**Drive-through bus washer**

**Who needs it and why**
- Our buyer is an integrator who fits out one bus depot at a time. Each depot washes about 100 buses an evening.
- The driver drives through slowly. Brushes and water clean the sides, nose and tail. The roof is not washed.

**Performance**
- One 12 m bus every 2 minutes, with at most 180 l of water.
- Buses of the legal maximum: 2.55 m wide, 4.0 m high.
- Sides cleaned from 0.5 m to 4.0 m above the road; nose and tail from 0.65 m, right across the middle.
- Vinyl wraps and mirrors must survive: at most 150 N from any brush.
- From 1.5 m to 4.2 m above the road, rigid parts leave 3.2 m clear width with the brushes open.
- Tyres arriving 250 mm off line are led in. They may lean on the guidance with 5 kN.

**Site**
- Outdoors, on a level concrete slab 14 m by 7 m.
- The integrator supplies the control cabinet, pumps and compressor. Buried lines bring 380 V three-phase at 50 Hz, water at 6 bar and air at 0.7 MPa.
- Connected load of the drives: 3.74 kW. Electrical parts to IP65.
- A stop button at each corner. After a stop or power cut, staff must be able to free a bus by hand.
- The site keeps people out while the washer runs.

**Delivery**
- At most 3.6 t in all, and no piece longer than 6.5 m.
- Erected with a small mobile crane. A worn brush must come out without dismantling the frame.

**Business**
- 60 washers a year.
- Works cost of €24,000, without the integrator's equipment.
- The maker is a steel fabricator. Its folding press takes 3 m, and tooling for the whole product may cost €6,000.

**Design reasoning**

**What the lane asks for**

A 12 m bus must clear a frame about 9 m long, so it travels 21 m. At 0.24 m/s that takes 88 s, which leaves time for the next bus to line up. The bus is 1,275 mm wide each side of its centre line, and some drivers come in crooked. The brushes must therefore follow the bus. They must also cross its nose and tail, then get out of its way.

**Four tall brushes on two staggered masts**

Two brushes facing each other would meet in the middle of the nose and leave a stripe, or collide. I stagger the masts by 2,600 mm along the lane. Each brush can then close until its axis is about 220 mm from the centre line. Its spinning fill has a radius of about 590 mm, so it sweeps well past the middle.

Each mast carries two arms. One trails: the nose pushes it open in the direction of travel. The other closes behind the tail. Four separate masts would also work, but sharing two serves the cost target.

**Why the arms are cranked, and why there are two per brush**

A brush hung only from above is simpler. A wet one weighs about 100 kg, so a 90 N side push would lean it by 90/1,000, or 5°. That is some 0.37 m at its foot. Each brush therefore runs in a C-frame with a bearing at both ends.

A straight lower arm fails at the bus's corner. Take the brush pushed back until its axis is 0.8 m off centre, with the fill pressed to a radius of 500 mm. The straight line from pivot to brush then lies about 75 mm behind the nose at the corner. Three lengths of 900, 820 and 770 mm, bent by 55° and 60°, carry the arm round that corner with over half a metre to spare.

**Carrying a wet brush**

Brush, drive and water put 1,300 N on the upper arm's tip. The arm is 120 by 80 by 3 mm tube. Just past the gusset it sees 1,300 N × 0.48 m of bending and 1,300 N × 1.37 m of twist. These give 16 and 33 MPa, or about 60 MPa combined, before the arm's own weight. The 90 mm pivot post bends about both its axes at once: from the brush alone, 1,300 N × (1.04 + 1.37) m over 36,000 mm³ is about 87 MPa at a corner. S235 yields at 235 MPa.

The mitred corners are the doubtful places, because bending turns into twist there. A rib sits inside each one.

**Swinging gently: air, not gears**

A geared motor on each arm would need a torque limit and a release for power cuts. An air cylinder has both by nature and costs less.

A 63 mm bore at 0.45 MPa pushes with 1,400 N. The 240 mm crank gives a lever of at least 174 mm, so closing starts with 244 N m. The swinging inertia is about 460 kg m², and the arm reaches its 20°/s in 0.7 s. At the tip that is 0.6 m/s, fast enough to catch a tail leaving at 0.24 m/s.

Along the side the regulator drops to 0.25 MPa. With the brush at the bus's side, that is 780 N × 0.196 m / 1.72 m, or about 90 N. Across an end I allow 0.1 MPa, for an estimated 110 N. Each brush also turns so that its drag on nose or tail opens the arm.

A full-speed arm brings 28 J to its stop, and the cylinder adds about 17 J. A 350 N/mm rubber buffer takes this in 16 mm at 5.6 kN. Its 6 kN rating leaves only about 7% over that force, which rests on an estimated inertia, so the swing frame must be weighed and the sum redone before release.

**Turning the brushes**

The 3.74 kW divides into four motors of 0.75 kW and two of 0.37 kW. Through a 15:1 worm reducer a tall brush turns at 93 rpm with 62 N m. A push of 110 N with an assumed friction of 0.7 at 0.59 m needs 45 N m.

The brush hangs by a shoulder in its own head bearing. A jaw coupling with 3 mm of end float joins it to the reducer, which carries no brush weight.

**Foam fill, and the strip near the road**

Bristles would be tougher, but wraps call for soft foam. Rings of 4 mm EVA stand at a 30 mm pitch, and their strands are 30 mm wide, so the tracks meet where the strands lie flat against the bus. Ribs on an extruded aluminium core drive them. The small tooling budget goes into that profile's die and two foam-cutting dies.

The lower arm keeps the lowest tall ring at about 550 mm, too high for the sides. Two short skirt brushes reach down to 446 mm. Their fill spans the play of a guided bus, so a spring replaces a cylinder.

**Water**

Each arch has 23 nozzles of 2.2 l/min and runs for 50 s: 84 l for both. The 24 brush nozzles run for about 75 s: 66 l. The total is 150 l. Unions part each arch's pipework into three straight pipes.

**A frame from sheet, tube and plate**

At 60 a year, laser-cut plate and sawn tube need no tooling. Posts and headers are channels folded from 2.5 mm sheet, open at the back for bolts, cables and ribs. In 5 mm sheet they would weigh 0.5 t more and use up the mass margin. The 3 m press sets their lengths: posts are welded from two of 2,492 mm, headers from two of 1,890 mm.

Side rails meet at the masts, because a single rail would be too long for the truck. Arm lengths turn over to serve either hand. Weldments are hot-dip galvanised and painted, so every closed chamber has vents.

**Leading the tyres**

The guides are 114 mm pipes, 2,886 mm apart inside. Feet stand about 1 m apart, so 5 kN midway gives 5,000 × 1,000 / 4 / 33,600, or 37 MPa. Each foot has a long heel outside its anchors. A 5 kN thrust at 73 mm height then pulls each of the two anchors with only 1.6 kN.

**Cables, hoses and stopping**

Each mast has a terminal box, an air valve island and a water valve, where the buried lines end. The tall brushes' motor cables climb the stiles, cross the pivot in a hanging loop and follow the upper arm. A stop vents both ends of every cylinder, so an arm can be pushed aside.

**Erection and service**

Masts and floor rails go down first, then the arches and cross ties. A crane lowers the swing frames in while the roof is open. Top rails, braces, guides and skirt units follow.

To change a brush, the tail shaft drops through its bearing, the hub bolt comes out, and the brush moves down and sideways. That bolt carries the brush, about 100 kg when wet, so a lifting cradle must take the weight before it comes out. The lower pivot stub unbolts, so its bearing can be changed with the frame propped.

**Check against the brief**

- **Throughput:** met by calculation, 88 s a bus out of 120 s. Cleaning quality at that speed is to be tested.
- **Water:** met by calculation, 150 l of the 180 l allowed.
- **Cleaned height:** met by geometry. Sides from 446 mm (500 asked), nose and tail from about 550 mm (650 asked), all to above 4.1 m (4.0 asked). Both ends are covered across the middle. With the bus hard against one guide, the skirt strands on the other side overlap it by only about 30 mm, so cleaning there is to be tested.
- **Brush force, wraps and mirrors:** to be tested on a trial bus with its mirrors out. The skirt spring's rate, and with it that brush's push under the 150 N limit, has yet to be worked out. The force across an end changes with arm angle.
- **Clear width:** met, 3.53 m against 3.2 m, between the shelves that carry the arms' position switches.
- **Off-line tyres:** met, about 295 mm against 250 mm. On the right, the nose reaches the skirt brush before the tyre reaches its guide, so that sprung arm must yield. It has about 210 mm of travel; that passage is to be tested.
- **Tyre thrust:** met by calculation, 37 MPa in a pipe that yields at 235 MPa.
- **Slab:** met, 12.5 m by 5.8 m on 14 m by 7 m, including the coiled supply hose.
- **Longest piece:** met, 5.6 m against 6.5 m.
- **Mass:** estimated at 3.2 t of 3.6 t; to be weighed.
- **Supplies, 3.74 kW and IP65:** met by the chosen units.
- **Wind:** not shown; the load on the frame and its anchors has to be calculated.
- **Stops and hand release:** four buttons are fitted; the push by hand is to be tested.
- **Crane erection:** provided for; to be tried on the first set.
- **Brush change:** missed. The frame can stay whole, but a brush can't come out safely without the lifting cradle, which the model doesn't have. Its grip on the core beneath the fill, the 72 mm of lowering and a hold that keeps 100 kg, 3.9 m tall, from tipping have to be worked out, then tried on the first set.
- **Cost and tooling:** not costed; a priced parts list must be held against €24,000 and €6,000 before release. Shared masts, air cylinders, stock tube and few dies serve them.

Three weak spots stay open. The arm mitres need a stress and fatigue sum, then a proof load on the first frame. The arms have no break-away joint: one must be designed in, or the buyer asked whether he can do without.

The third is a hazard: the lower arm passes 30 mm over the wheel guide, a crushing gap that relies on the site keeping people out, but after a stop staff stand right there to push the arms aside. The vented cylinders can't drive an arm then, yet a push by hand can still trap a foot. Each mast therefore carries a sign on its lane side, about 1.6 m up, that tells staff to keep their feet off the guides while they push. That isn't enough: the gap must grow to the 120 mm that ISO 13854 gives for a foot, or be guarded.

design.py (build123d, millimetres) builds the pieces and their assembly, and ends with product, the parts list, where each made piece names the folder of its shop programs. Its other words: bodies: what moves as one, the first standing still; joins: how the copies of a body hold; joints: a tree, each at 0 in the pose drawn; stops: copies that meet at the end of a range; loops: pins that close a linkage; couples: gears, screws, belts and cables; springs: their two ends; cables: drawn only; order: each copy with the way it comes from, and how far; show: about six seconds of the product at work; stands: false if it is held, hung or bolted down; mounted: what a wall, door or bench holds; bends: pressed aside as the other moves; yearly: how many are made in a year; spec: the ratings, loads, sizes and flows of such a product; drives: what moves each axis; tools: tool points with their payload. Part 1 of 4:

FILE: design.py
"""Drive-through bus washer: four tall brushes on air-loaded swing frames, two skirt brushes, two spray arches.

The origin lies on the floor at the centre of the cage, and the bus drives toward +y.
Masts, arches and rails repeat under a half turn about the origin.
"""

import math
from collections import defaultdict, namedtuple

from build123d import *


# ---------------------------------------------------------------- sizes
# Stock. Tubes are (width, height, wall), with corners of two walls' radius.
SHEET, THIN_PLATE, PLATE, FLOOR_PLATE = 2.5, 6, 12, 16
BEND_R = 2.5
RAIL, BRACE, STILE, RUNG, PIVOT, SKIRT_POST = 70, 50, 100, 60, 90, 120
ARM_W, ARM_H = 80, 120
RAIL_TUBE, BRACE_TUBE, RUNG_TUBE = (RAIL, RAIL, SHEET), (BRACE, BRACE, SHEET), (RUNG, RUNG, SHEET)
STILE_TUBE, PIVOT_TUBE, SKIRT_TUBE = (STILE, STILE, 3), (PIVOT, PIVOT, 4), (SKIRT_POST, SKIRT_POST, 4)
ARM_TUBE = (ARM_W, ARM_H, 3)
CLEAR = {4: 4.5, 6: 6.6, 8: 9, 10: 11, 12: 13.5, 14: 15.5, 16: 17.5}  # ISO 273, medium
VENT, VENT_IN, VENT_ASIDE, DRAIN_Z, DRAIN_ASIDE = 12, 60, 22, 16, 20  # holes that let zinc, and later water, out of welded tubes
SLEEVE_D, SLEEVE_WALL, SLEEVE_HOLE, WASHER = 20, 3, 21, 3  # sleeves keep the bolts from crushing the tubes
COATED = 1  # play of a cut hole, of which zinc and paint take 0.3
FIT = 0.04  # play of a shaft in a bearing, hub or eye

# Arches
ARCH_W, ARCH_H, CAGE_L = 4700, 5000, 9000
FACE, DEPTH, LIP = 460, 200, 40
POST_X = (ARCH_W - FACE) / 2
POST_L = (ARCH_H - FLOOR_PLATE) / 2  # two lengths, butt welded and ground, for a 3 m brake
HEADER_L, HEADER_Z = ARCH_W / 2 - FACE, ARCH_H - FACE / 2  # in halves for the same brake
GRILLE_HOLE, GRILLE_PITCH, GRILLE_Z, GRILLE_ROWS, GRILLE_COLUMNS = 25, 126, 336, 5, 3
RIB_W, RIB_D, RIB_FLANGE, RIB_PITCH, RIB_HOLE, SNIPE = FACE - 2 * SHEET - 1, 190, 35, 810, 50, 15
JOINT_D, JOINT_BOLTS = 186, (320, 100)
BEAM_Z, STOP_BUTTON_Z, BUTTON_REACH = 1360, 1200, 45
BUTTON_X, BUTTON_Y = ARCH_W / 2 - 36, DEPTH + RAIL + BUTTON_REACH  # behind all four posts, facing outward
SENSOR_D, BUTTON_D, LAMP_NECK = 18, 22, 30  # M18 x 1 barrels, 22 mm button, M30 x 1.5 lamp
LAMP_AT = (200, 130, 95)  # from the middle of the post's top front edge
ARCH_ANCHORS = [(-150, 100), (130, 100), (-150, 255), (90, 255)]
RAIL_X, RAIL_Y = (ARCH_W - RAIL) / 2, DEPTH + RAIL + 2
TOP_Z = ARCH_H - RAIL  # underside of the top rails, ties and braces
RAIL_END_BOLTS, RAIL_MAST_BOLTS = (50, 130), (180, 250)
CORNER_BRACE_AT = (30, 320)

# Masts: x outward and y along the lane, from the middle between the two pivots
MAST_X, MAST_Y, PIVOT_Y = 1900, 1300, 480
STILE_X, STILE_Y = 50, 215
CAP_Z = TOP_Z - PLATE
CAP_END = ((450, 450), (200, 780), (20, 780), (-240, 450))
SOLE_X0, SOLE_X1, SOLE_Y = -90, 170, 570
SOLE_ANCHORS = [(x, y) for x, reach in ((-50, 330), (130, 520)) for y in (-reach, reach)]
RUNG_X, RUNG_Z, RUNG_PITCH, RUNGS, RUNG_L = 40, 545, 490, 9, 2 * STILE_Y - STILE
STRUT_LEAN, STRUT_L = 22, 1680
STRUT_TOP = FLOOR_PLATE + STRUT_L * math.cos(math.radians(STRUT_LEAN))
OUTRIGGER_L, OUTRIGGER_W, OUTRIGGER_ANCHORS = 710, 120, (120, 680)
SHELF_Z, SHELF_X0, SHELF_X1, SHELF_Y = 330, 530, 835, 345
BOX_PLATE_X, BOX_PLATE_H, TERMINAL_Z = 70, 260, 380
SIGN_W, SIGN_H, SIGN_T, SIGN_Z, SIGN_HOLES = 280, 150, 2, 80, (-125, 125)  # the foot sign stands over a rung, between the switch leads
MAST_EARTH_Z, SKIRT_EARTH = 228, (-20, 190)  # stainless M8 earth bosses, above the run-off
RAIL_STRAP = Vector(520, -380)  # the same for the braid from mast to floor rail
SOLE_STRAP, CRANK_STRAP, CAP_STRAP, TAIL_STRAP = Vector(140, 420), Vector(100, -45), (32, 0), 230  # the same for the braids across the pivots
LONG_RAIL = CAGE_L / 2 - RAIL_Y + MAST_Y - 2
SHORT_RAIL = CAGE_L / 2 - RAIL_Y - MAST_Y - 2
TIE_L, TIE_OFFSET, TIE_BOLTS = 4780, 125, (2120, 2340)
TIE_SLANT = math.degrees(math.atan2(MAST_Y, MAST_X + STILE_X))
BRACE_FROM = Vector(MAST_X - 170, MAST_Y + 370)
BRACE_TO = Vector(-POST_X - CORNER_BRACE_AT[0], CAGE_L / 2 - CORNER_BRACE_AT[1])
STAY_ON_TIE = 1520
STAY_FROM = Vector(STAY_ON_TIE, TIE_OFFSET).rotate(Axis.Z, TIE_SLANT)
STAY_TO = Vector(-1800, CAGE_L / 2 - 150)
BRACE_END = 35

# Swing frames: headings count from outward, and the arm closes by SWING
SWING = 80
ARM_LENGTHS, ARM_HEADINGS = (900, 820, 770), (35, 90, 150)
UPPER_ARM_Z, LOWER_ARM_Z = 4430, 220
GUSSET_L, GUSSET_H = 520, 560
ARM_LUG, ARM_LUG_X = (80, 120), -400
ARM_RIB_IN = 32  # a rib inside each mitre keeps the tube square under the brush's weight
PIVOT_Z0, PIVOT_Z1, PIVOT_PLATE = 124, 4816, 104
STUB_PLATE, STUB_BOLTS, STUB_PILOT = 140, 110, 3  # the lower stub unbolts and leaves sideways with its bearing
STUB_D, STUB_COLLAR_D, STUB_SPIGOT_D, STUB_COLLAR, STUB_JOURNAL = 50, 62, 40, 29, 52
FINGER_R, FINGER_W, FINGER_HEADING = 250, 60, -70
LUG_W, LUG_T, LUG_REACH, STOP_PAD = 80, 20, 92, 80
BUFFER_D, BUFFER_H, BUFFER_THREAD, BUFFER_STUD = 75, 50, 12, 37
CRANK_R, CRANK_HEADING = 240, -15  # crank and cylinder anchor
CRANK_PIN = Vector(CRANK_R, 0).rotate(Axis.Z, CRANK_HEADING)
CYLINDER_ANCHOR = Vector(790, -200)
PIN_D, PIN_AF, PIN_BASE, EYE_W = 16, 36, 35, 21
PIN_THREAD, PIN_RELIEF, PIN_NECK, PIN_WASHER = (20, 29), (16.4, 5), (24, 10), 3.4  # diameter, length; the full neck stands in the plate and takes the bending
CLIP_D, CLIP_T, PIN_END = 12, 1.3, 3  # DIN 6799, size 12
BORE, ROD_D, STROKE, CYLINDER_SHUT, CYLINDER_SQUARE, PISTON = 63, 20, 350, 612, 75, 40  # ISO 15552, with lock nut and rod eye; 19 mm of stroke or more are spare at both stops
CYLINDER_PORTS, AIR_MPA, MAINS_AIR_MPA = (49, 136 + STROKE), 0.45, 0.7
SWITCH_R, SWITCH_SHELF_Z, FLAG_Z, U_BOLT_Z, U_BOLT_SPAN = 130, 1680, 1740, (22, 92), PIVOT + 8
MAGNET_D, MAGNET_H, MAGNET_STUD = 20, 7, 12  # it passes 26 mm over the switches, a finger's gap of ISO 13854
HOSE_WAY = (20, -200)  # where the wetting hose passes the switch shelf

# Brush drives
Bearing = namedtuple("Bearing", "bore square bolts flange housing height ring")
UCF208 = Bearing(40, 130, 102, 15, 36, 51, 53)
UCF210 = Bearing(50, 143, 111, 16, 40, 55, 63)
UCFC208, HEAD_PILOT = Bearing(40, 145, 120, 9, 36, 51, 53), (100, 10)  # round flange and bolt circle; its spigot centres the brush shaft
Gearmotor = namedtuple("Gearmotor", "centres half body pcd spigot neck flange motor_d motor_l shaft hub tap")
TALL_DRIVE = Gearmotor(63, 53, 72, 95, 80, 95, 120, 158, 250, 19, 112, 14)  # NMRV063, IEC 80 B14
SKIRT_DRIVE = Gearmotor(50, 43, 60, 85, 70, 80, 105, 140, 215, 14, 92, 10)  # NMRV050, IEC 71 B14
SPIGOT_H, MOTOR_RPM = 3, 1400
SEAT_D, SEAT_SPIGOT, SEAT_RECESS = 132, 6, 4
DRIVE_BOX, DRIVE_BOX_L, DRIVE_BOX_Z = (200, 200, 8), 150, 4350
SKIRT_BOX, SKIRT_BOX_L, SKIRT_BOX_Z = (160, 100, 6), 134, 1200
BOX_WINDOW = 112  # lets a key reach the reducer's screws
DRIVE_Z, SKIRT_DRIVE_Z = DRIVE_BOX_Z + DRIVE_BOX[1] + PLATE, SKIRT_BOX_Z + SKIRT_BOX[1]
SHAFT_D, SHOULDER_D, KEYED_D, COLLAR_D = 40, 48, 25, 32
KEY_W, KEY_H, KEY_DEPTH, SHORT_KEY, LONG_KEY = 8, 7, 4, 28, 63  # DIN 6885 A
COUPLING_D, COUPLING_L, COUPLING_SEAT, COUPLING_Z = 65, 90, 35, 4410
END_FLOAT = 3  # the output shaft slides in the coupling by this much, which takes up the box's tolerance
END_THREAD = 22  # M10 in the top of a shaft that hangs in a reducer

# Brushes: foam rings and spacers stacked on a ribbed core
CORE_D, CORE_BORE, CORE_RIB_D, CORE_RIB_W, CORE_RIBS = 90, 82, 114, 5, 4
SPACER_D, SPACER_WALL, SQUEEZE = 125, 4.8, 0.3  # the stack presses each ring by SQUEEZE
HUB_BOSS, HUB_FLANGE, HUB_SPIGOT, HUB_SEAT, CROSS_HOLE, SOCKET_WAY = 98, 12, 70, 70, 12.5, 28
HEAD_BOLT_SEAT = 26  # bolt and nut lie sunk in the head hub
HUB_BOLT, TAIL_BOLT = (90, 54), (0, 22)  # heading and height in the core: one holds the tail hub, the other the tail shaft
FOAM, RING_R, DROOP_R, FINGERS, FINGER_ROOT = 4, 130, 80, 14, 56  # a quarter turn from ring to ring sets each finger over a gap
FINGER_SHOULDER, SLIT_ROOT, STRAND_W, SLIT = (40, 80), 70, 30, 3  # where a finger has widened and to what, where its slits begin, and the widths at its tip
Fill = namedtuple("Fill", "droop strands")  # degrees at rest, and the lengths of each finger's three strands
TALL_FILL = Fill(74, ((360, 315, 340), (305, 350, 325), (355, 295, 330), (320, 360, 300), (340, 310, 350)))
SKIRT_FILL = Fill(62, ((290, 260, 275), (255, 285, 265), (290, 250, 270), (265, 290, 250), (275, 255, 285)))  # spinning, it clears its post
Brush = namedtuple("Brush", "top bottom pitch bands bolts")
# The rings stand a strand's width apart or closer, so that their tracks on the bus overlap.
# At rest the strands of the lowest rings drape over the lower arm
TALL_BRUSH = Brush(4160, 387, 30, (("Red", 11), ("Yellow", 16), ("Blue", 16), ("Red", 16), ("Yellow", 16), ("Blue", 16), ("Red", 16), ("Yellow", 14)), (HUB_BOLT, TAIL_BOLT))
SKIRT_BRUSH = Brush(1030, 327, 20, (("Red", 12), ("Yellow", 10), ("Blue", 8)), (HUB_BOLT,))
STAGGER = SKIRT_BRUSH.pitch - FOAM + SQUEEZE / 2  # a skirt spacer, over the rings of a rear brush and under those of a front one, sets their tracks half a pitch apart
TAIL_SHAFT_L, TAIL_SEAT, TAIL_BEARING_Z, TAIL_DRAIN = 215, 42, 212, 76
DRAPED_RINGS = 5
STACK_PIN, PINNED = (8, 120), range(15, 120, 15)  # these spacers of a tall brush are pinned to the core, so that the wet stack doesn't crush its lowest rings
WATER_IN_FILL = 50  # kg; with the dry brush and its drive, 130 kg on an arm

# Skirt units: x outward and y downstream, from the middle of the post
SKIRT_X, SKIRT_Y, SKIRT_H, SKIRT_BASE, SKIRT_ANCHORS = 1975, -2940, 1400, 300, 230
SKIRT_PIVOT_Y, SKIRT_SWING, SKIRT_HEADING = 140, 30, 135
SKIRT_ELBOW, SKIRT_ARM_L, SKIRT_TAIL_L = 70, 450, 280  # at rest the drive stands 40 mm behind the face of the wheel guide
SKIRT_ARM_Z = SKIRT_BOX_Z + SKIRT_BOX[1] / 2
SKIRT_LUG_Z = SKIRT_ARM_Z - LUG_REACH
SKIRT_STOP_R = (140, 200)
SKIRT_PIVOT_D, SKIRT_JOURNAL = 48, 49
SKIRT_PIVOT_L = SKIRT_H - PLATE - SKIRT_LUG_Z - 2 * UCF208.height - 2
FOOT_GUSSET = (80, 110)
SPRING_EYE, SPRING_EYE_R, SPRING_POST_Y, SPRING_ARM_X = 40, 26, -25, 200
SPRING_D, SPRING_WIRE, SPRING_HOOK = 35, 3.5, 11
DUCT_Y, DUCT_L, RAIL_INLET_Y = -45, 140, 800  # the motor cable comes inside the floor rail, and from there through a duct

# Water: 3/4 inch schedule 80 pipe, nozzles R1/4, sealed with tape in welded sockets
PIPE_D, PIPE_WALL, NOZZLE_D, NOZZLE_PITCH, NOZZLE_THREAD = 26.9, 4, 13.16, 1.337, 10
NOZZLE_BORE, NOZZLE_L, NOZZLE_SEAT, NOZZLE_FEED, SADDLE_D = 1.2, 22, 33, 8, 18
SOCKET_D, SOCKET, ELBOW, BARB = 35, 13, 20, 45
WETTING_BARB, ARCH_BARB, SUPPLY_BARB, CUFF = 13, 19, 25, 25
CLAMP_REACH, CLAMP_H, CLAMP_IN = 25, 28, 25
UNION_D, UNION_PITCH, UNION_THREAD, UNION_GAP, GASKET = 41.91, 2.309, 14, 2, 2.5  # G1 1/4 flat-faced unions: an arch ships as three straight pipes
UNION_COLLAR, UNION_NECK, UNION_NUT_H, UNION_LIP = (38.5, 6), 32, 24, 4
UNION_DROP = ELBOW + UNION_THREAD + UNION_GAP + UNION_COLLAR[1]
RISER_X, SPRAY_Z = HEADER_L + CLAMP_IN - CLAMP_REACH, ARCH_H - FACE + CLAMP_IN - CLAMP_REACH
RISER_Z0, WATER_BAR = 400, 6
RISER_NOZZLES = [470 + 490 * k for k in range(8)]  # the fans reach the floor, and are 660 wide on a bus that runs along a guide
TOP_NOZZLES = [495 * k for k in range(-3, 4)]
POST_CLAMPS, HEADER_CLAMP = (660, 1890, 3055, 4060), 620
WETTING_X, WETTING_Z0, WETTING_Z1, WETTING_AIM, WETTING_CLAMP = 170, 470, 4290, 57, 300
WETTING_NOZZLES = [950 + 700 * k for k in range(5)]
SKIRT_PIPE_X, SKIRT_PIPE_Z0, SKIRT_PIPE_Z1, SKIRT_AIM, SKIRT_NOZZLES, SKIRT_CLAMPS = 115, 170, 950, 132, (550, 850), (400, 750)
MANIFOLD_X, MANIFOLD_BOLTS, VALVE_X, VALVE_BOLTS = 130, 120, 680, 170
TERMINAL_BOX, TERMINAL_LID, TERMINAL_SCREWS = (300, 220, 90), 15, (276, 240)
COIL_X, COIL_Y, COIL_R, COIL_PITCH, COIL_TURNS = 980, 760, 170, 34, 4
GLANDS, GLAND_PITCH, GLAND_Z, BACK_GLAND_Z = 9, 28, 55, 25  # two rows, all in the underside
STILE_BANDS, RAIL_BANDS = (1200, 2200, 3050, 3800), ((-3500, -2700, -1900, -1100, -300, 600), (1900, 2700, 3500))

# Wheel guides
GUIDE_D, GUIDE_WALL, GUIDE_L, GUIDE_X, GUIDE_END = 114.3, 3.6, 3000, 1500, 5700
GUIDE_LENGTHS = {-1: 4, 1: 3}
FOOT_L, FOOT_W, FOOT_ANCHORS, FOOT_IN = 250, 80, 190, 350
GUIDE_ANCHORS, GUIDE_HEEL = [(85, -60), (85, 60)], 200  # clear of the tyres; the long heel keeps a tyre's thrust from levering them out
GUIDE_FEET, GUIDE_GAP, GUIDE_SPIGOT = (100, 1100, 2100), 6, (106, 3, 100)  # a spigot (diameter, wall, length) plugs each length into the next
FLARE_L, FLARE = 500, 15  # leads the tyres in
CENTRE_RAIL_L, CENTRE_RAIL_Y, RAIL_FOOT_Y = 5600, -1800, 400

ON_FLOOR = (Align.CENTER, Align.CENTER, Align.MIN)
HANGING = (Align.CENTER, Align.CENTER, Align.MAX)


# ---------------------------------------------------------------- features that many pieces share
def polar(radius, heading):
    return Vector(radius, 0).rotate(Axis.Z, heading)


def corners(width, height=None):
    return [(x * width / 2, y * (height or width) / 2) for x in (-1, 1) for y in (-1, 1)]


def holes(diameter, points):
    """Round holes in the open sketch."""
    with Locations(*points):
        Circle(diameter / 2, mode=Mode.SUBTRACT)


def cross_holes(diameter, stations, plane=Plane.XY):
    """Holes through both walls of a tube that lies along X, square to the plane."""
    with Locations(*[plane * Pos(x, 0) for x in stations]):
        Cylinder(diameter / 2, 2 * SPACER_D, mode=Mode.SUBTRACT)


def sleeved_holes(stations):
    """Bolt holes in a tube that lies along X, opened up for a sleeve in its upper wall."""
    cross_holes(CLEAR[12], stations)
    with Locations(*[(x, 0, 0) for x in stations]):
        Cylinder(SLEEVE_HOLE / 2, RAIL, align=ON_FLOOR, mode=Mode.SUBTRACT)


def vents(*stations, aside=0):
    """Vents or drains in the lower wall of a tube that lies along X."""
    with Locations(*[(x, aside, 0) for x in stations]):
        Cylinder(VENT / 2, SKIRT_POST, align=HANGING, mode=Mode.SUBTRACT)


def arm_drain(x):
    """A hole through top and bottom of an arm, beside the gusset's weld."""
    cross_holes(VENT, [x], Plane((0, VENT_ASIDE, 0)))


def tube_section(tube, plane=Plane.YZ):
    width, height, wall = tube
    with BuildSketch(plane) as section:
        RectangleRounded(width, height, 2 * wall)
        RectangleRounded(width - 2 * wall, height - 2 * wall, wall, mode=Mode.SUBTRACT)
    return section.sketch


def pipe_section(diameter, wall, plane=Plane.YZ):
    with BuildSketch(plane) as section:
        Circle(diameter / 2)
        Circle(diameter / 2 - wall, mode=Mode.SUBTRACT)
    return section.sketch


def mitred(tube, length, start, end):
    """A tube along X whose ends are sawn at these angles."""
    extrude(tube_section(tube, Plane.YZ.offset(-tube[0])), length + 2 * tube[0])
    split(bisect_by=Plane((0, 0, 0), z_dir=polar(1, -start)), keep=Keep.TOP)
    split(bisect_by=Plane((length, 0, 0), z_dir=polar(1, -end)), keep=Keep.BOTTOM)


def stepped(steps, start=0, lead=1):
    """Half section of a turned piece along Z from its (diameter, length) steps, with a lead-in at both ends."""
    points, z = [(0, start)], start
    for diameter, length in steps:
        points += [(diameter / 2, z), (diameter / 2, z + length)]
        z += length
    with BuildSketch(Plane.XZ) as profile:
        Polygon(*points, (0, z), align=None)
        if lead:
            chamfer([v for v in profile.vertices() if v.X > 0 and min(abs(v.Y - start), abs(v.Y - z)) < 0.001], lead)
    return profile.sketch


def keyway(z, length):
    """Floor of a keyway on the +X side of a keyed shaft end."""
    with BuildSketch(Plane.YZ.offset(KEYED_D / 2 - KEY_DEPTH)) as slot:
        with Locations((0, z)):
            SlotOverall(length, KEY_W, rotation=90)
    return slot.sketch


def rod(diameter, start, end, mode=Mode.ADD):
    """A cylinder from one point to another."""
    way = Vector(end) - Vector(start)
    with Locations(Plane(start, z_dir=way)):
        Cylinder(diameter / 2, way.length, align=ON_FLOOR, mode=mode)


def bore(diameter, start, end):
    rod(diameter, start, end, Mode.SUBTRACT)


def block(low, high, mode=Mode.ADD):
    """A box between two corners."""
    with Locations(low):
        Box(*(Vector(high) - Vector(low)), align=Align.MIN, mode=mode)


# ---------------------------------------------------------------- arches
def channel_section():
    """The lipped channel of posts and headers: its face on z = 0, open toward +z."""
    with BuildSketch(Plane.YZ) as section:
        with Locations((0, DEPTH / 2)):
            RectangleRounded(FACE, DEPTH, BEND_R + SHEET)
            RectangleRounded(FACE - 2 * SHEET, DEPTH - 2 * SHEET, BEND_R, mode=Mode.SUBTRACT)
        with Locations((0, DEPTH)):
            Rectangle(FACE - 2 * LIP, 4 * SHEET, mode=Mode.SUBTRACT)
    return section.sketch


# squares: (x, y) in the face; flange_holes: (side, x, depth, diameter); lip_holes: (side, x) for the pipe clamps
Channel = namedtuple("Channel", "length squares flange_holes lip_holes")


def lower_post(inner):
    squares = [(GRILLE_Z - FLOOR_PLATE + GRILLE_PITCH * (row - (GRILLE_ROWS - 1) / 2 - shift), GRILLE_PITCH * (column - (GRILLE_COLUMNS - 1) / 2 + shift))
               for shift in (-0.25, 0.25) for column in range(GRILLE_COLUMNS) for row in range(GRILLE_ROWS)]
    flange_holes = [(inner, BEAM_Z - FLOOR_PLATE, DEPTH / 2, SENSOR_D + COATED)]
    return Channel(POST_L, squares, flange_holes, [(inner, z - FLOOR_PLATE) for z in POST_CLAMPS[:2]])


def upper_post(inner):
    flange_holes = [(inner, POST_L - FACE / 2 + x, DEPTH / 2 + z, CLEAR[12]) for x, z in corners(*JOINT_BOLTS)]
    return Channel(POST_L, [], flange_holes, [(inner, z - FLOOR_PLATE - POST_L) for z in POST_CLAMPS[2:]])


HEADER_DRAINS = [(1, x, DEPTH - 25, VENT) for x in (HEADER_L / 4, 3 * HEADER_L / 4)]
HEADER_HALF = Channel(HEADER_L, [], HEADER_DRAINS, [(1, HEADER_L / 2 + x) for x in (-HEADER_CLAMP, HEADER_CLAMP)])


def folded_channel(channel):
    with BuildPart() as part:
        extrude(channel_section(), channel.length)
        if channel.squares:
            with Locations(*channel.squares):
                Box(GRILLE_HOLE, GRILLE_HOLE, 4 * SHEET, mode=Mode.SUBTRACT)
        for side, x, depth, diameter in channel.flange_holes:
            bore(diameter, (x, 0, depth), (x, side * FACE, depth))
        for side, x in channel.lip_holes:
            y = side * (FACE / 2 - CLAMP_IN)
            bore(CLEAR[6], (x, y, DEPTH / 2), (x, y, DEPTH))
    return part.part


def make_left_lower_post():
    return folded_channel(lower_post(1))


def make_right_lower_post():
    return folded_channel(lower_post(-1))


def make_left_upper_post():
    return folded_channel(upper_post(1))


def make_right_upper_post():
    return folded_channel(upper_post(-1))


def make_header_half():
    return folded_channel(HEADER_HALF)


def make_arch_rib():
    with BuildPart() as part:
        with BuildSketch(Plane.YZ) as section:
            Polygon((0, 0), (RIB_D, 0), (RIB_D, RIB_FLANGE), (RIB_D - SHEET, RIB_FLANGE), (RIB_D - SHEET, SHEET), (0, SHEET), align=None)
            fillet(section.vertices().sort_by_distance((RIB_D, 0))[0], BEND_R + SHEET)
            fillet(section.vertices().sort_by_distance((RIB_D - SHEET, SHEET))[0], BEND_R)
        extrude(amount=RIB_W / 2, both=True)
        chamfer(part.edges().filter_by(Axis.Z).group_by(Axis.Y)[0], SNIPE)
        bore(RIB_HOLE, (0, DEPTH / 2 - SHEET, 0), (0, DEPTH / 2 - SHEET, SHEET))  # cable way
    return part.part


def make_joint_plate():
    with BuildPart() as part:  # ends the header and backs the post's flange; welded from inside the channel
        with BuildSketch():
            Rectangle(FACE - 2 * SHEET - 0.2, JOINT_D)
            holes(CLEAR[12], corners(*JOINT_BOLTS))
            SlotOverall(220, 100, mode=Mode.SUBTRACT)
        extrude(amount=THIN_PLATE)
    return part.part


def make_post_cap():
    with BuildPart() as part:
        with BuildSketch():
            RectangleRounded(FACE - 2 * SHEET - 0.2, DEPTH - 2 * SHEET - 0.2, BEND_R + 1)
            holes(VENT + COATED, [(0, 0)])  # zinc vent; on one post it takes the lamp's M12 gland
        extrude(amount=SHEET)
    return part.part


ARCH_RAIL_TAPS = [(RAIL_X - POST_X, RAIL_Y + y) for y in RAIL_END_BOLTS]


def make_arch_foot():
    edge, end = FACE / 2, ARCH_RAIL_TAPS[-1][1] + 35
    with BuildPart() as part:
        with BuildSketch():
            Polygon((-edge, 0), (edge, 0), (edge, end), (edge - 90, end), (edge - 160, 295), (-edge, 295), align=None)
            holes(CLEAR[16], [*ARCH_ANCHORS, (RAIL_X - POST_X, DEPTH + RAIL / 2)])  # anchors, and the upright's zinc vent
            holes(12, ARCH_RAIL_TAPS)
        extrude(amount=FLOOR_PLATE)
    return part.part


def make_upright():
    with BuildPart() as part:
        extrude(tube_section(RAIL_TUBE), 2 * POST_L)
        vents(DRAIN_Z, aside=DRAIN_ASIDE)
    return part.part


def make_corner_plate():
    edge, back, end = FACE / 2, DEPTH + RAIL, ARCH_RAIL_TAPS[-1][1] + 35
    with BuildPart() as part:  # carries the top rail and the brace
        with BuildSketch():
            Polygon((edge, back), (edge, end), (edge - 90, end), (-5, 355), (-5, 285), (edge - RAIL - 40, DEPTH + 10), (edge - RAIL, DEPTH + 10), (edge - RAIL, back), align=None)
            holes(12, [*ARCH_RAIL_TAPS, CORNER_BRACE_AT])
        extrude(amount=PLATE)
    return part.part


def make_lamp_bracket():
    x, _, z = LAMP_AT
    with BuildPart() as part:
        with BuildSketch():
            Polygon((x - 110, 0), (x + 25, 0), (x + 25, z + 28), (x - 18, z + 28), align=None)
            holes(LAMP_NECK + COATED, [(x, z)])
        extrude(amount=THIN_PLATE)
    return part.part


# ---------------------------------------------------------------- rails, ties and guides
def rail_holes(length):
    return [*RAIL_END_BOLTS, *(length + 2 - y for y in RAIL_MAST_BOLTS)]


def make_long_rail():
    with BuildPart() as part:
        extrude(tube_section(RAIL_TUBE), LONG_RAIL)
        sleeved_holes(rail_holes(LONG_RAIL))
    return part.part


RAIL_CABLE_HOLES = [y + CAGE_L / 2 - RAIL_Y for y in (SKIRT_Y + DUCT_Y, RAIL_INLET_Y)]


def make_floor_rail():
    with BuildPart() as part:
        extrude(tube_section(RAIL_TUBE), LONG_RAIL)
        sleeved_holes(rail_holes(LONG_RAIL))
        for x in RAIL_CABLE_HOLES:
            bore(RIB_HOLE, (x, 0, 0), (x, RAIL, 0))  # cable way, on the lane's side
    return part.part


def make_short_rail():
    with BuildPart() as part:
        extrude(tube_section(RAIL_TUBE), SHORT_RAIL)
        sleeved_holes(rail_holes(SHORT_RAIL))
    return part.part


TIE_HOLES = [TIE_L / 2 + end * x for end in (-1, 1) for x in TIE_BOLTS]
BRACE_L = round((BRACE_TO - BRACE_FROM).length) + 2 * BRACE_END
STAY_L = round((STAY_TO - STAY_FROM).length) + 2 * BRACE_END


def make_cross_tie():
    with BuildPart() as part:
        extrude(tube_section(RAIL_TUBE), TIE_L)
        sleeved_holes(TIE_HOLES)
    return part.part


def make_roof_brace():
    with BuildPart() as part:
        extrude(tube_section(BRACE_TUBE), BRACE_L)
        sleeved_holes((BRACE_END, BRACE_L - BRACE_END))
    return part.part


def make_roof_stay():
    with BuildPart() as part:
        extrude(tube_section(BRACE_TUBE), STAY_L)
        sleeved_holes((BRACE_END, STAY_L - BRACE_END))
    return part.part


def make_rail_sleeve():
    with BuildPart() as part:
        extrude(pipe_section(SLEEVE_D, SLEEVE_WALL, Plane.XY), RAIL - RAIL_TUBE[2])
    return part.part


def make_brace_sleeve():
    with BuildPart() as part:
        extrude(pipe_section(SLEEVE_D, SLEEVE_WALL, Plane.XY), BRACE - BRACE_TUBE[2])
    return part.part


def make_stay_pad():
    with BuildPart() as part:
        with BuildSketch():
            Rectangle(80, 56)
            holes(12, [(0, 0)])
        extrude(amount=FLOOR_PLATE)
    return part.part


def make_wheel_guide():
    with BuildPart() as part:
        extrude(pipe_section(GUIDE_D, GUIDE_WALL), GUIDE_L)
        vents(VENT_IN, GUIDE_L - VENT_IN)
    return part.part


def make_guide_flare():
    with BuildPart() as part:
        extrude(pipe_section(GUIDE_D, GUIDE_WALL, Plane.YZ.offset(-GUIDE_D)), FLARE_L + GUIDE_D)
        split(bisect_by=Plane((0, 0, 0), z_dir=polar(1, -FLARE)), keep=Keep.TOP)
        cross_holes(VENT, [FLARE_L - VENT_IN / 2])
    return part.part


def make_guide_spigot():
    diameter, wall, length = GUIDE_SPIGOT
    with BuildPart() as part:
        extrude(pipe_section(diameter, wall), length)
    return part.part


def make_guide_cap():
    with BuildPart() as part:
        Cylinder(GUIDE_D / 2 - 1.15, SHEET, align=ON_FLOOR)
    return part.part


def make_centre_rail():
    with BuildPart() as part:
        extrude(tube_section(RAIL_TUBE), CENTRE_RAIL_L)
    return part.part


def make_floor_foot():
    with BuildPart() as part:
        with BuildSketch():
            RectangleRounded(FOOT_L, FOOT_W, 10)
            holes(CLEAR[16], [(-FOOT_ANCHORS / 2, 0), (FOOT_ANCHORS / 2, 0)])
        extrude(amount=FLOOR_PLATE)
    return part.part


def make_guide_foot():
    with BuildPart() as part:
        with BuildSketch() as outline:
            Polygon((-25, -40), (60, -90), (110, -90), (GUIDE_HEEL, -35), (GUIDE_HEEL, 35), (110, 90), (60, 90), (-25, 40), align=None)
            fillet(outline.vertices(), 10)
            holes(CLEAR[16], GUIDE_ANCHORS)
        extrude(amount=FLOOR_PLATE)
    return part.part


def gusset_outline(length, height):
    """A gusset in the open sketch, with its corner sniped to clear the weld."""
    Polygon((SNIPE, 0), (length, 0), (length, SNIPE), (SNIPE, height), (0, height), (0, SNIPE), align=None)


def make_foot_gusset():
    with BuildPart() as part:
        with BuildSketch():
            gusset_outline(*FOOT_GUSSET)
        extrude(amount=THIN_PLATE)
    return part.part


# ---------------------------------------------------------------- masts
STILES = [(STILE_X, -STILE_Y), (STILE_X, STILE_Y)]
PIVOT_BOLTS = [(x, y + end * PIVOT_Y) for end in (-1, 1) for x, y in corners(UCF210.bolts)]
MANIFOLD_TAPS = [(MANIFOLD_X, end * MANIFOLD_BOLTS / 2) for end in (-1, 1)]
STILE_L = CAP_Z - FLOOR_PLATE


def make_sole_plate():
    with BuildPart() as part:
        with BuildSketch():
            with Locations(((SOLE_X0 + SOLE_X1) / 2, 0)):
                RectangleRounded(SOLE_X1 - SOLE_X0, 2 * SOLE_Y, 20)
            holes(CLEAR[16], SOLE_ANCHORS)
            holes(RIB_HOLE, STILES)  # zinc vents
            holes(14, PIVOT_BOLTS)
            holes(8, MANIFOLD_TAPS)
        extrude(amount=FLOOR_PLATE)
    return part.part


def make_outrigger():
    with BuildPart() as part:
        with BuildSketch():
            Rectangle(OUTRIGGER_L, OUTRIGGER_W, align=(Align.MIN, Align.CENTER))
            holes(CLEAR[16], [(x, 0) for x in OUTRIGGER_ANCHORS])
            holes(12, [(RAIL_X - MAST_X - SOLE_X1, y - STILE_Y) for y in RAIL_MAST_BOLTS])
        extrude(amount=FLOOR_PLATE)
    return part.part


def make_stile():
    with BuildPart() as part:
        extrude(tube_section(STILE_TUBE), STILE_L)
        vents(DRAIN_Z, aside=DRAIN_ASIDE)
    return part.part


def make_rung():
    with BuildPart() as part:
        extrude(tube_section(RUNG_TUBE), RUNG_L)
        vents(VENT_IN, RUNG_L - VENT_IN)
    return part.part


def make_strut():
    with BuildPart() as part:
        mitred(RAIL_TUBE, STRUT_L, STRUT_LEAN, STRUT_LEAN)
        vents(VENT_IN, STRUT_L - VENT_IN)
    return part.part


def make_strut_cap():
    with BuildPart() as part:
        Box(90, 82, PLATE, align=(Align.MIN, Align.CENTER, Align.MIN))
    return part.part


def make_cap_plate():
    mast = Vector(MAST_X, MAST_Y)
    with BuildPart() as part:
        with BuildSketch():
            Polygon(*CAP_END, *[(x, -y) for x, y in reversed(CAP_END)], align=None)
            holes(RIB_HOLE, STILES)  # zinc vents
            holes(CLEAR[14], PIVOT_BOLTS)
            holes(12, [(RAIL_X - MAST_X, end * y) for end in (-1, 1) for y in RAIL_MAST_BOLTS])
            holes(12, [Vector(x, y).rotate(Axis.Z, TIE_SLANT) - mast for x in TIE_BOLTS for y in (-TIE_OFFSET, TIE_OFFSET)])
            holes(12, [BRACE_FROM - mast])
        extrude(amount=PLATE)
    return part.part


STRUT_X = STILE_X + STILE / 2 + 44  # middle of the strut's upper end
VALVE_TAPS = [(VALVE_X, end * VALVE_BOLTS / 2) for end in (-1, 1)]


def make_cylinder_shelf():
    lean = math.radians(STRUT_LEAN)
    notch_x = math.ceil(STRUT_X + (STRUT_TOP - SHELF_Z) * math.tan(lean) + RAIL / 2 / math.cos(lean))
    with BuildPart() as part:  # ties the struts together and anchors both cylinders
        with BuildSketch():
            Polygon((SHELF_X0, -120), (600, -SHELF_Y + 60), (700, -SHELF_Y), (SHELF_X1, -SHELF_Y), (SHELF_X1, SHELF_Y), (700, SHELF_Y), (600, SHELF_Y - 60), (SHELF_X0, 120), align=None)
            with Locations((notch_x, -STILE_Y - 0.3), (notch_x, STILE_Y + 0.3)):
                Rectangle(SHELF_X1, RAIL + 0.6, align=(Align.MAX, Align.CENTER), mode=Mode.SUBTRACT)
            holes(PIN_NECK[0] + COATED, [(CYLINDER_ANCHOR.X, end * (PIVOT_Y + CYLINDER_ANCHOR.Y)) for end in (-1, 1)])
            holes(8, VALVE_TAPS)
        extrude(amount=PLATE)
    return part.part


def make_box_plate():
    with BuildPart() as part:  # carries the terminal box
        with BuildSketch():
            Rectangle(RUNG_L, BOX_PLATE_H)
            RectangleRounded(190, 130, 15, mode=Mode.SUBTRACT)
            holes(6, corners(*TERMINAL_SCREWS))
        extrude(amount=THIN_PLATE)
    return part.part


SWITCHES = [polar(SWITCH_R, ARM_HEADINGS[0] + 180 + swing) for swing in (0, SWING)]
STILE_FACE = STILE_Y + STILE / 2 - PIVOT_Y  # seen from the pivot


def make_switch_shelf():
    with BuildPart() as part:
        with BuildSketch():
            Polygon((-20, STILE_FACE), (90, STILE_FACE), (90, -92), (-50, -92), (-100, -45), (-135, -60), (-135, -105), align=None)
            holes(SENSOR_D, SWITCHES)
            with Locations((HOSE_WAY[0], STILE_FACE)):
                SlotOverall(60, 28, rotation=90, mode=Mode.SUBTRACT)
        extrude(amount=THIN_PLATE)
    return part.part


def make_photocell_tab():
    with BuildPart() as part:  # faces the mast's sensor across the lane
        with BuildSketch():
            Rectangle(44, 62, align=(Align.CENTER, Align.MIN))
            holes(SENSOR_D + COATED, [(0, 38)])
        extrude(amount=THIN_PLATE)
    return part.part


def make_sign_tab():
    with BuildPart() as part:
        with BuildSketch():
            Rectangle(30, SIGN_Z + 20, align=(Align.CENTER, Align.MIN))
            holes(6, [(0, SIGN_Z)])
        extrude(amount=THIN_PLATE)
    return part.part


def make_button_tab():
    with BuildPart() as part:
        with BuildSketch() as outline:
            Rectangle(60, BUTTON_REACH + 30, align=(Align.CENTER, Align.MIN))
            fillet(outline.vertices().group_by(Axis.Y)[-1], 20)
            holes(BUTTON_D + COATED, [(0, BUTTON_REACH)])
        extrude(amount=THIN_PLATE)
    return part.part


def make_stop_pad():
    with BuildPart() as part:  # spreads the finger's push over the whole buffer
        with BuildSketch():
            RectangleRounded(STOP_PAD, STOP_PAD, 10)
        extrude(amount=THIN_PLATE)
    return part.part


def make_stop_lug():
    with BuildPart() as part:
        with BuildSketch() as outline:
            Rectangle(LUG_W, LUG_REACH + LUG_W / 2, align=(Align.CENTER, Align.MIN))
            fillet(outline.vertices().group_by(Axis.Y)[-1], 20)
            holes(BUFFER_THREAD, [(0, LUG_REACH)])
        extrude(amount=LUG_T)
    return part.part


PIN_JOURNAL, CLIP_GROOVE = EYE_W + 0.3, CLIP_T + 0.05
PIN_SHANK = PIN_THREAD[1] + PIN_RELIEF[1] + PIN_NECK[1]


def make_cylinder_pin():
    with BuildPart() as part:
        revolve(stepped([PIN_THREAD, PIN_RELIEF, PIN_NECK, (PIN_D, PIN_BASE), (PIN_D - FIT, PIN_JOURNAL), (CLIP_D, CLIP_GROOVE), (PIN_D - FIT, PIN_END)], -PIN_SHANK), Axis.Z)
        with BuildSketch():
            RegularPolygon(PIN_AF / 2, 6, major_radius=False)
        extrude(amount=PIN_BASE)
    return part.part


# ---------------------------------------------------------------- swing frames
ARM_MITRES = [(b - a) / 2 for a, b in zip(ARM_HEADINGS, ARM_HEADINGS[1:])]
ROOT_ARM_L, MIDDLE_ARM_L, TIP_ARM_L = ARM_LENGTHS[0] - PIVOT / 2, ARM_LENGTHS[1], ARM_LENGTHS[2] - DRIVE_BOX[0] / 2
PIVOT_VENTS = corners(PIVOT - 26)
STUB_STEPS = [(STUB_SPIGOT_D - 0.4, STUB_PILOT + PLATE), (STUB_COLLAR_D, STUB_COLLAR), (STUB_D - FIT, STUB_JOURNAL)]


def make_pivot_post():
    with BuildPart() as part:
        extrude(tube_section(PIVOT_TUBE), PIVOT_Z1 - PIVOT_Z0)
        vents(DRAIN_Z, aside=DRAIN_ASIDE)
    return part.part


def make_pivot_foot():
    with BuildPart() as part:
        with BuildSketch():
            RectangleRounded(STUB_PLATE, STUB_PLATE, 15)
            holes(STUB_SPIGOT_D, [(0, 0)])
            holes(VENT, PIVOT_VENTS)
            holes(CLEAR[10], corners(STUB_BOLTS))
        extrude(amount=PLATE)
    return part.part


def make_stub_plate():
    with BuildPart() as part:  # carries the lower stub and roofs its bearing
        with BuildSketch():
            RectangleRounded(STUB_PLATE, STUB_PLATE, 15)
            holes(STUB_SPIGOT_D, [(0, 0)])
            holes(10, corners(STUB_BOLTS))
        extrude(amount=PLATE)
    return part.part


def make_stop_finger():
    with BuildPart() as part:
        with BuildSketch() as outline:
            Rectangle(PIVOT_PLATE, PIVOT_PLATE)
            Rectangle(FINGER_R + 55, FINGER_W, align=(Align.MIN, Align.CENTER))
            fillet(outline.vertices(), 10)
            holes(STUB_SPIGOT_D, [(0, 0)])
            holes(VENT, PIVOT_VENTS)
        extrude(amount=PLATE)
    return part.part


def make_pivot_stub():
    with BuildPart() as part:
        revolve(stepped(STUB_STEPS, -STUB_PILOT), Axis.Z)  # journal for a UCF210
    return part.part


def make_root_arm():
    with BuildPart() as part:
        mitred(ARM_TUBE, ROOT_ARM_L, 0, -ARM_MITRES[0])
        arm_drain(VENT_IN)
    return part.part


def make_middle_arm():
    with BuildPart() as part:
        mitred(ARM_TUBE, MIDDLE_ARM_L, ARM_MITRES[0], -ARM_MITRES[1])
    return part.part


def make_tip_arm():
    with BuildPart() as part:
        mitred(ARM_TUBE, TIP_ARM_L, ARM_MITRES[1], 0)
        arm_drain(TIP_ARM_L - 2 * VENT_IN)
    return part.part


def make_arm_cap():
    with BuildPart() as part:
        with BuildSketch():
            RectangleRounded(ARM_W - 2, ARM_H - 2, 5)
        extrude(amount=SHEET)
    return part.part


def make_arm_rib():
    width, height, wall = ARM_TUBE
    with BuildPart() as part:
        with BuildSketch() as outline:
            Rectangle(width - 2 * wall - COATED, height - 2 * wall - 0.2)
            chamfer(outline.vertices(), SNIPE)
            holes(2 * SNIPE, [(0, 0)])  # with the corners, it lets zinc and water through
        extrude(amount=THIN_PLATE)
    return part.part


def make_arm_gusset():
    with BuildPart() as part:
        with BuildSketch():
            gusset_outline(GUSSET_L, GUSSET_H)
            holes(CLEAR[6], [(WETTING_X - CLAMP_REACH - PIVOT / 2, WETTING_CLAMP)])
        extrude(amount=THIN_PLATE)
    return part.part


def make_arm_lug():
    width, height = ARM_LUG
    with BuildPart() as part:
        with BuildSketch() as outline:
            Rectangle(width, height, align=(Align.CENTER, Align.MIN))
            fillet(outline.vertices().group_by(Axis.Y)[-1], 15)
            holes(25, [(0, height - width / 2)])  # lashes the frame for transport and service
        extrude(amount=PLATE)
    return part.part


def make_crank():
    half, web = PIVOT / 2, THIN_PLATE / 2
    with BuildPart() as part:  # welded to the post and along the lower gusset
        with BuildSketch():
            Polygon((-30, -half), (-30, -half - 25), (200, -97), (250, -97), (268, -79), (268, -web), (half, -web), (half, -half), align=None)
            holes(PIN_NECK[0] + COATED, [CRANK_PIN])
        extrude(amount=PLATE)
    return part.part


def reducer_screws(drive):
    return [polar(drive.pcd / 2, 45 + 90 * k) for k in range(4)]


# opening: diameter; drilled: (diameter, points) for each set of holes round it; pilot: the opening is bored H8
BoxFace = namedtuple("BoxFace", "opening drilled pilot")
HEAD_BOLTS = [polar(UCFC208.bolts / 2, 90 * k) for k in range(4)]
HEAD_FACE = BoxFace(HEAD_PILOT[0], [(CLEAR[12], HEAD_BOLTS), (CLEAR[14], reducer_screws(TALL_DRIVE))], True)  # UCFC208; the notches pass the reducer's screws
SKIRT_FACE = BoxFace(BOX_WINDOW, [(CLEAR[14], corners(UCF208.bolts))], False)  # UCF208, which centres itself on the one-piece shaft


def reducer_face(drive):
    return BoxFace(drive.spigot, [(CLEAR[8], reducer_screws(drive))], True)


def open_box(tube, length, below, above):
    """A slice of tube along Y, with a bearing's face below and a reducer's face above."""
    height = tube[1]
    with BuildPart() as part:
        extrude(tube_section(tube, Plane.XZ.shift_origin((0, 0, height / 2))), length / 2, both=True)
        for face, z in ((below, 0), (above, height / 2)):
            with BuildSketch(Plane.XY.offset(z)):
                Circle(face.opening / 2)
                for diameter, points in face.drilled:
                    with Locations(*points):
                        Circle(diameter / 2)
            extrude(amount=height / 2, mode=Mode.SUBTRACT)
    return part.part


def make_drive_box():
    return open_box(DRIVE_BOX, DRIVE_BOX_L, HEAD_FACE, reducer_face(TALL_DRIVE))


SEAT_STEPS = [(TALL_DRIVE.spigot - FIT, SEAT_SPIGOT), (SEAT_D, PLATE)]


def make_reducer_seat():
    with BuildPart() as part:  # centres an NMRV063 on the box's bore and lifts its motor clear
        revolve(stepped(SEAT_STEPS, -SEAT_SPIGOT), Axis.Z)
        bore(SHAFT_D, (0, 0, -SEAT_SPIGOT), (0, 0, PLATE))
        bore(TALL_DRIVE.spigot, (0, 0, PLATE - SEAT_RECESS), (0, 0, PLATE))
        chamfer(part.edges().filter_by(GeomType.CIRCLE).group_by(Axis.Z)[-1].sort_by(SortBy.RADIUS)[0], 0.5)
        with Locations(*reducer_screws(TALL_DRIVE)):
            Cylinder(CLEAR[8] / 2, PLATE, align=ON_FLOOR, mode=Mode.SUBTRACT)
    return part.part


def make_tip_plate():
    with BuildPart() as part:  # forks round the arm's end; a UCF208 stands on it, under the tail hub's flange, and drains downward
        with BuildSketch() as outline:
            Polygon((-170, -55), (-80, -75), (75, -75), (75, 75), (-80, 75), (-170, 55), align=None)
            fillet(outline.vertices().group_by(Axis.X)[-1], 24)
            with Locations((SHEET - DRIVE_BOX[0] / 2, 0.3)):
                Rectangle(ARM_H, ARM_W + 0.6, align=(Align.MAX, Align.CENTER), mode=Mode.SUBTRACT)
            holes(TAIL_DRAIN, [(0, 0)])
            holes(14, corners(UCF208.bolts))
        extrude(amount=FLOOR_PLATE)
    return part.part


FLAG_W, FLAG_H, VANE_W, VANE_L = 130, 115, 40, SWITCH_R + 20 - PIVOT / 2
MAGNET_X = SWITCH_R - PIVOT / 2


def flag_outline(start):
    return [(start, -FLAG_W / 2), (20, -FLAG_W / 2), (VANE_L, -VANE_W / 2), (VANE_L, VANE_W / 2), (20, FLAG_W / 2), (start, FLAG_W / 2)]


def make_switch_flag():
    with BuildPart() as part:
        with BuildSketch(Plane.XZ) as section:
            Polygon((0, 0), (VANE_L, 0), (VANE_L, SHEET), (SHEET, SHEET), (SHEET, FLAG_H), (0, FLAG_H), align=None)
            fillet(section.vertices().sort_by_distance((0, 0))[0], BEND_R + SHEET)
            fillet(section.vertices().sort_by_distance((SHEET, SHEET))[0], BEND_R)
        extrude(amount=FLAG_W / 2, both=True)
        with BuildSketch():
            Polygon(*flag_outline(0), align=None)
        extrude(amount=FLAG_H, mode=Mode.INTERSECT)
        for z in U_BOLT_Z:
            for y in (-U_BOLT_SPAN / 2, U_BOLT_SPAN / 2):
                bore(CLEAR[8], (0, y, z), (SHEET, y, z))
        bore(CLEAR[6], (MAGNET_X, 0, 0), (MAGNET_X, 0, SHEET))
    return part.part


# ---------------------------------------------------------------- shafts
# keyways: (z, length); cross_hole: z or None; tapped: an M10 hole in the top end
Shaft = namedtuple("Shaft", "steps keyways cross_hole tapped")
SHAFT_FOOT = HUB_FLANGE + HUB_BOSS - HUB_SEAT  # from the top of the fill to the lower end of the shaft
HEAD_RING_Z = DRIVE_BOX_Z + HEAD_PILOT[1] - 2
JOURNAL_L = HEAD_RING_Z - TALL_BRUSH.top - SHAFT_FOOT
SKIRT_OVERRUN = 10  # the shaft hangs in its reducer, and slides through the bearing until that is bolted and locked
SKIRT_JOURNAL_L = SKIRT_BOX_Z + SKIRT_OVERRUN - SKIRT_BRUSH.top - SHAFT_FOOT
BRUSH_SHOULDER = COUPLING_Z - HEAD_RING_Z
OUTPUT_END, OUTPUT_COLLAR = COUPLING_SEAT + END_FLOAT, DRIVE_Z - SPIGOT_H - COUPLING_Z - COUPLING_L - END_FLOAT
SKIRT_COLLAR = SKIRT_BOX[1] - SPIGOT_H - SKIRT_OVERRUN
BRUSH_SHAFT = Shaft([(SHAFT_D - FIT, JOURNAL_L), (SHOULDER_D, BRUSH_SHOULDER), (KEYED_D - FIT, COUPLING_SEAT)],
                    [(JOURNAL_L + BRUSH_SHOULDER + COUPLING_SEAT / 2, SHORT_KEY)], HUB_SEAT / 2, False)
OUTPUT_SHAFT = Shaft([(KEYED_D - FIT, OUTPUT_END), (COLLAR_D, OUTPUT_COLLAR), (KEYED_D - FIT, TALL_DRIVE.hub - 1)],
                     [(COUPLING_SEAT / 2, SHORT_KEY), (OUTPUT_END + OUTPUT_COLLAR + 40, LONG_KEY)], None, True)
SKIRT_SHAFT = Shaft([(SHAFT_D - FIT, SKIRT_JOURNAL_L), (COLLAR_D, SKIRT_COLLAR), (KEYED_D - FIT, SKIRT_DRIVE.hub - 1)],
                    [(SKIRT_JOURNAL_L + SKIRT_COLLAR + 40, LONG_KEY)], HUB_SEAT / 2, True)
TAIL_SHAFT = Shaft([(SHAFT_D - FIT, TAIL_SHAFT_L)], [], TAIL_SHAFT_L - TAIL_SEAT + TAIL_BOLT[1], False)
SKIRT_PIVOT = Shaft([(SHAFT_D - FIT, SKIRT_JOURNAL), (SKIRT_PIVOT_D - 0.4, SKIRT_PIVOT_L), (SHAFT_D - FIT, SKIRT_JOURNAL)], [], None, False)


def turned_shaft(shaft):
    length = sum(step[1] for step in shaft.steps)
    with BuildPart() as part:
        revolve(stepped(shaft.steps), Axis.Z)
        for z, key in shaft.keyways:
            extrude(keyway(z, key), KEY_H, mode=Mode.SUBTRACT)
        if shaft.cross_hole:
            bore(CROSS_HOLE, (-SHAFT_D, 0, shaft.cross_hole), (SHAFT_D, 0, shaft.cross_hole))
        if shaft.tapped:
            bore(10, (0, 0, length), (0, 0, length - END_THREAD))
            bore(8.5, (0, 0, length), (0, 0, length - END_THREAD - 5))
    return part.part


def make_brush_shaft():
    return turned_shaft(BRUSH_SHAFT)


def make_output_shaft():
    return turned_shaft(OUTPUT_SHAFT)


def make_skirt_shaft():
    return turned_shaft(SKIRT_SHAFT)


def make_tail_shaft():
    return turned_shaft(TAIL_SHAFT)


def make_skirt_pivot():
    return turned_shaft(SKIRT_PIVOT)

# ---------------------------------------------------------------- brushes
def ribbed_outline(play=0, mode=Mode.ADD):
    """The outside of the core in the open sketch."""
    Circle(CORE_D / 2 + play, mode=mode)
    with PolarLocations(0, CORE_RIBS, 45):
        Rectangle(CORE_RIB_D / 2 + play, CORE_RIB_W + 2 * play, align=(Align.MIN, Align.CENTER), mode=mode)


def bolt_ways(diameter, bolts):
    """Holes across a brush's axis, each at its heading and height."""
    for heading, z in bolts:
        bore(diameter, polar(-SPACER_D, heading) + (0, 0, z), polar(SPACER_D, heading) + (0, 0, z))


def stack_pins(rear):
    """Heading and height in the core of the pins of a front or rear brush; the core is drilled for both."""
    first = TALL_BRUSH.top - TALL_BRUSH.bottom - STAGGER * rear + (TALL_BRUSH.pitch - FOAM) / 2
    return [(90 * rear, first - k * TALL_BRUSH.pitch) for k in PINNED]


PIN_WAYS = stack_pins(False) + stack_pins(True)


def brush_core(brush, pins=()):
    with BuildPart() as part:
        with BuildSketch():
            ribbed_outline()
            Circle(CORE_BORE / 2, mode=Mode.SUBTRACT)
        extrude(amount=brush.top - brush.bottom)
        bolt_ways(CROSS_HOLE, brush.bolts)
        bolt_ways(STACK_PIN[0], pins)
    return part.part


def make_tall_core():
    return brush_core(TALL_BRUSH, PIN_WAYS)


def make_skirt_core():
    return brush_core(SKIRT_BRUSH)


HEAD_HUB_STEPS = [(CORE_BORE - 0.4, HUB_SPIGOT / 2), (SPACER_D, HUB_FLANGE), (CORE_D, HUB_BOSS)]
TAIL_HUB_STEPS = [(SPACER_D, HUB_FLANGE), (CORE_BORE - 0.4, HUB_SPIGOT)]
HEAD_BOLT_Z = HUB_FLANGE + HUB_BOSS - HUB_SEAT / 2
HEAD_BORE = HUB_SEAT + 2


def make_head_hub():
    top = HUB_FLANGE + HUB_BOSS
    with BuildPart() as part:
        revolve(stepped(HEAD_HUB_STEPS, -HUB_SPIGOT / 2), Axis.Z)
        bore(SHAFT_D, (0, 0, top), (0, 0, top - HEAD_BORE))
        chamfer(part.edges().filter_by(GeomType.CIRCLE).group_by(Axis.Z)[-1].sort_by(SortBy.RADIUS)[0], 1)
        bolt_ways(CROSS_HOLE, [(0, HEAD_BOLT_Z)])
        for side in (-1, 1):
            bore(SOCKET_WAY, (side * HEAD_BOLT_SEAT, 0, HEAD_BOLT_Z), (side * CORE_D, 0, HEAD_BOLT_Z))
    return part.part


def make_tail_hub():
    with BuildPart() as part:
        revolve(stepped(TAIL_HUB_STEPS, -HUB_FLANGE), Axis.Z)
        bore(SHAFT_D, (0, 0, -HUB_FLANGE), (0, 0, HUB_SPIGOT))
        chamfer(part.edges().filter_by(GeomType.CIRCLE).group_by(Axis.Z)[-1].sort_by(SortBy.RADIUS)[0], 1)
        bolt_ways(CROSS_HOLE, TALL_BRUSH.bolts)
    return part.part


def strands(fill, finger):
    """Outline of the hanging part of a finger, which is slit into three strands."""
    shoulder, width = FINGER_SHOULDER
    outline = [(0, -FINGER_ROOT / 2)]
    for k, length in enumerate(fill.strands[finger % len(fill.strands)]):
        middle = (k - 1) * (STRAND_W + SLIT)
        outline += [(SLIT_ROOT if k else shoulder, k * width / 3 - width / 2), (length, middle - STRAND_W / 2), (length, middle + STRAND_W / 2)]
    return [*outline, (shoulder, width / 2), (0, FINGER_ROOT / 2)]


RING_PLAY = 0.2
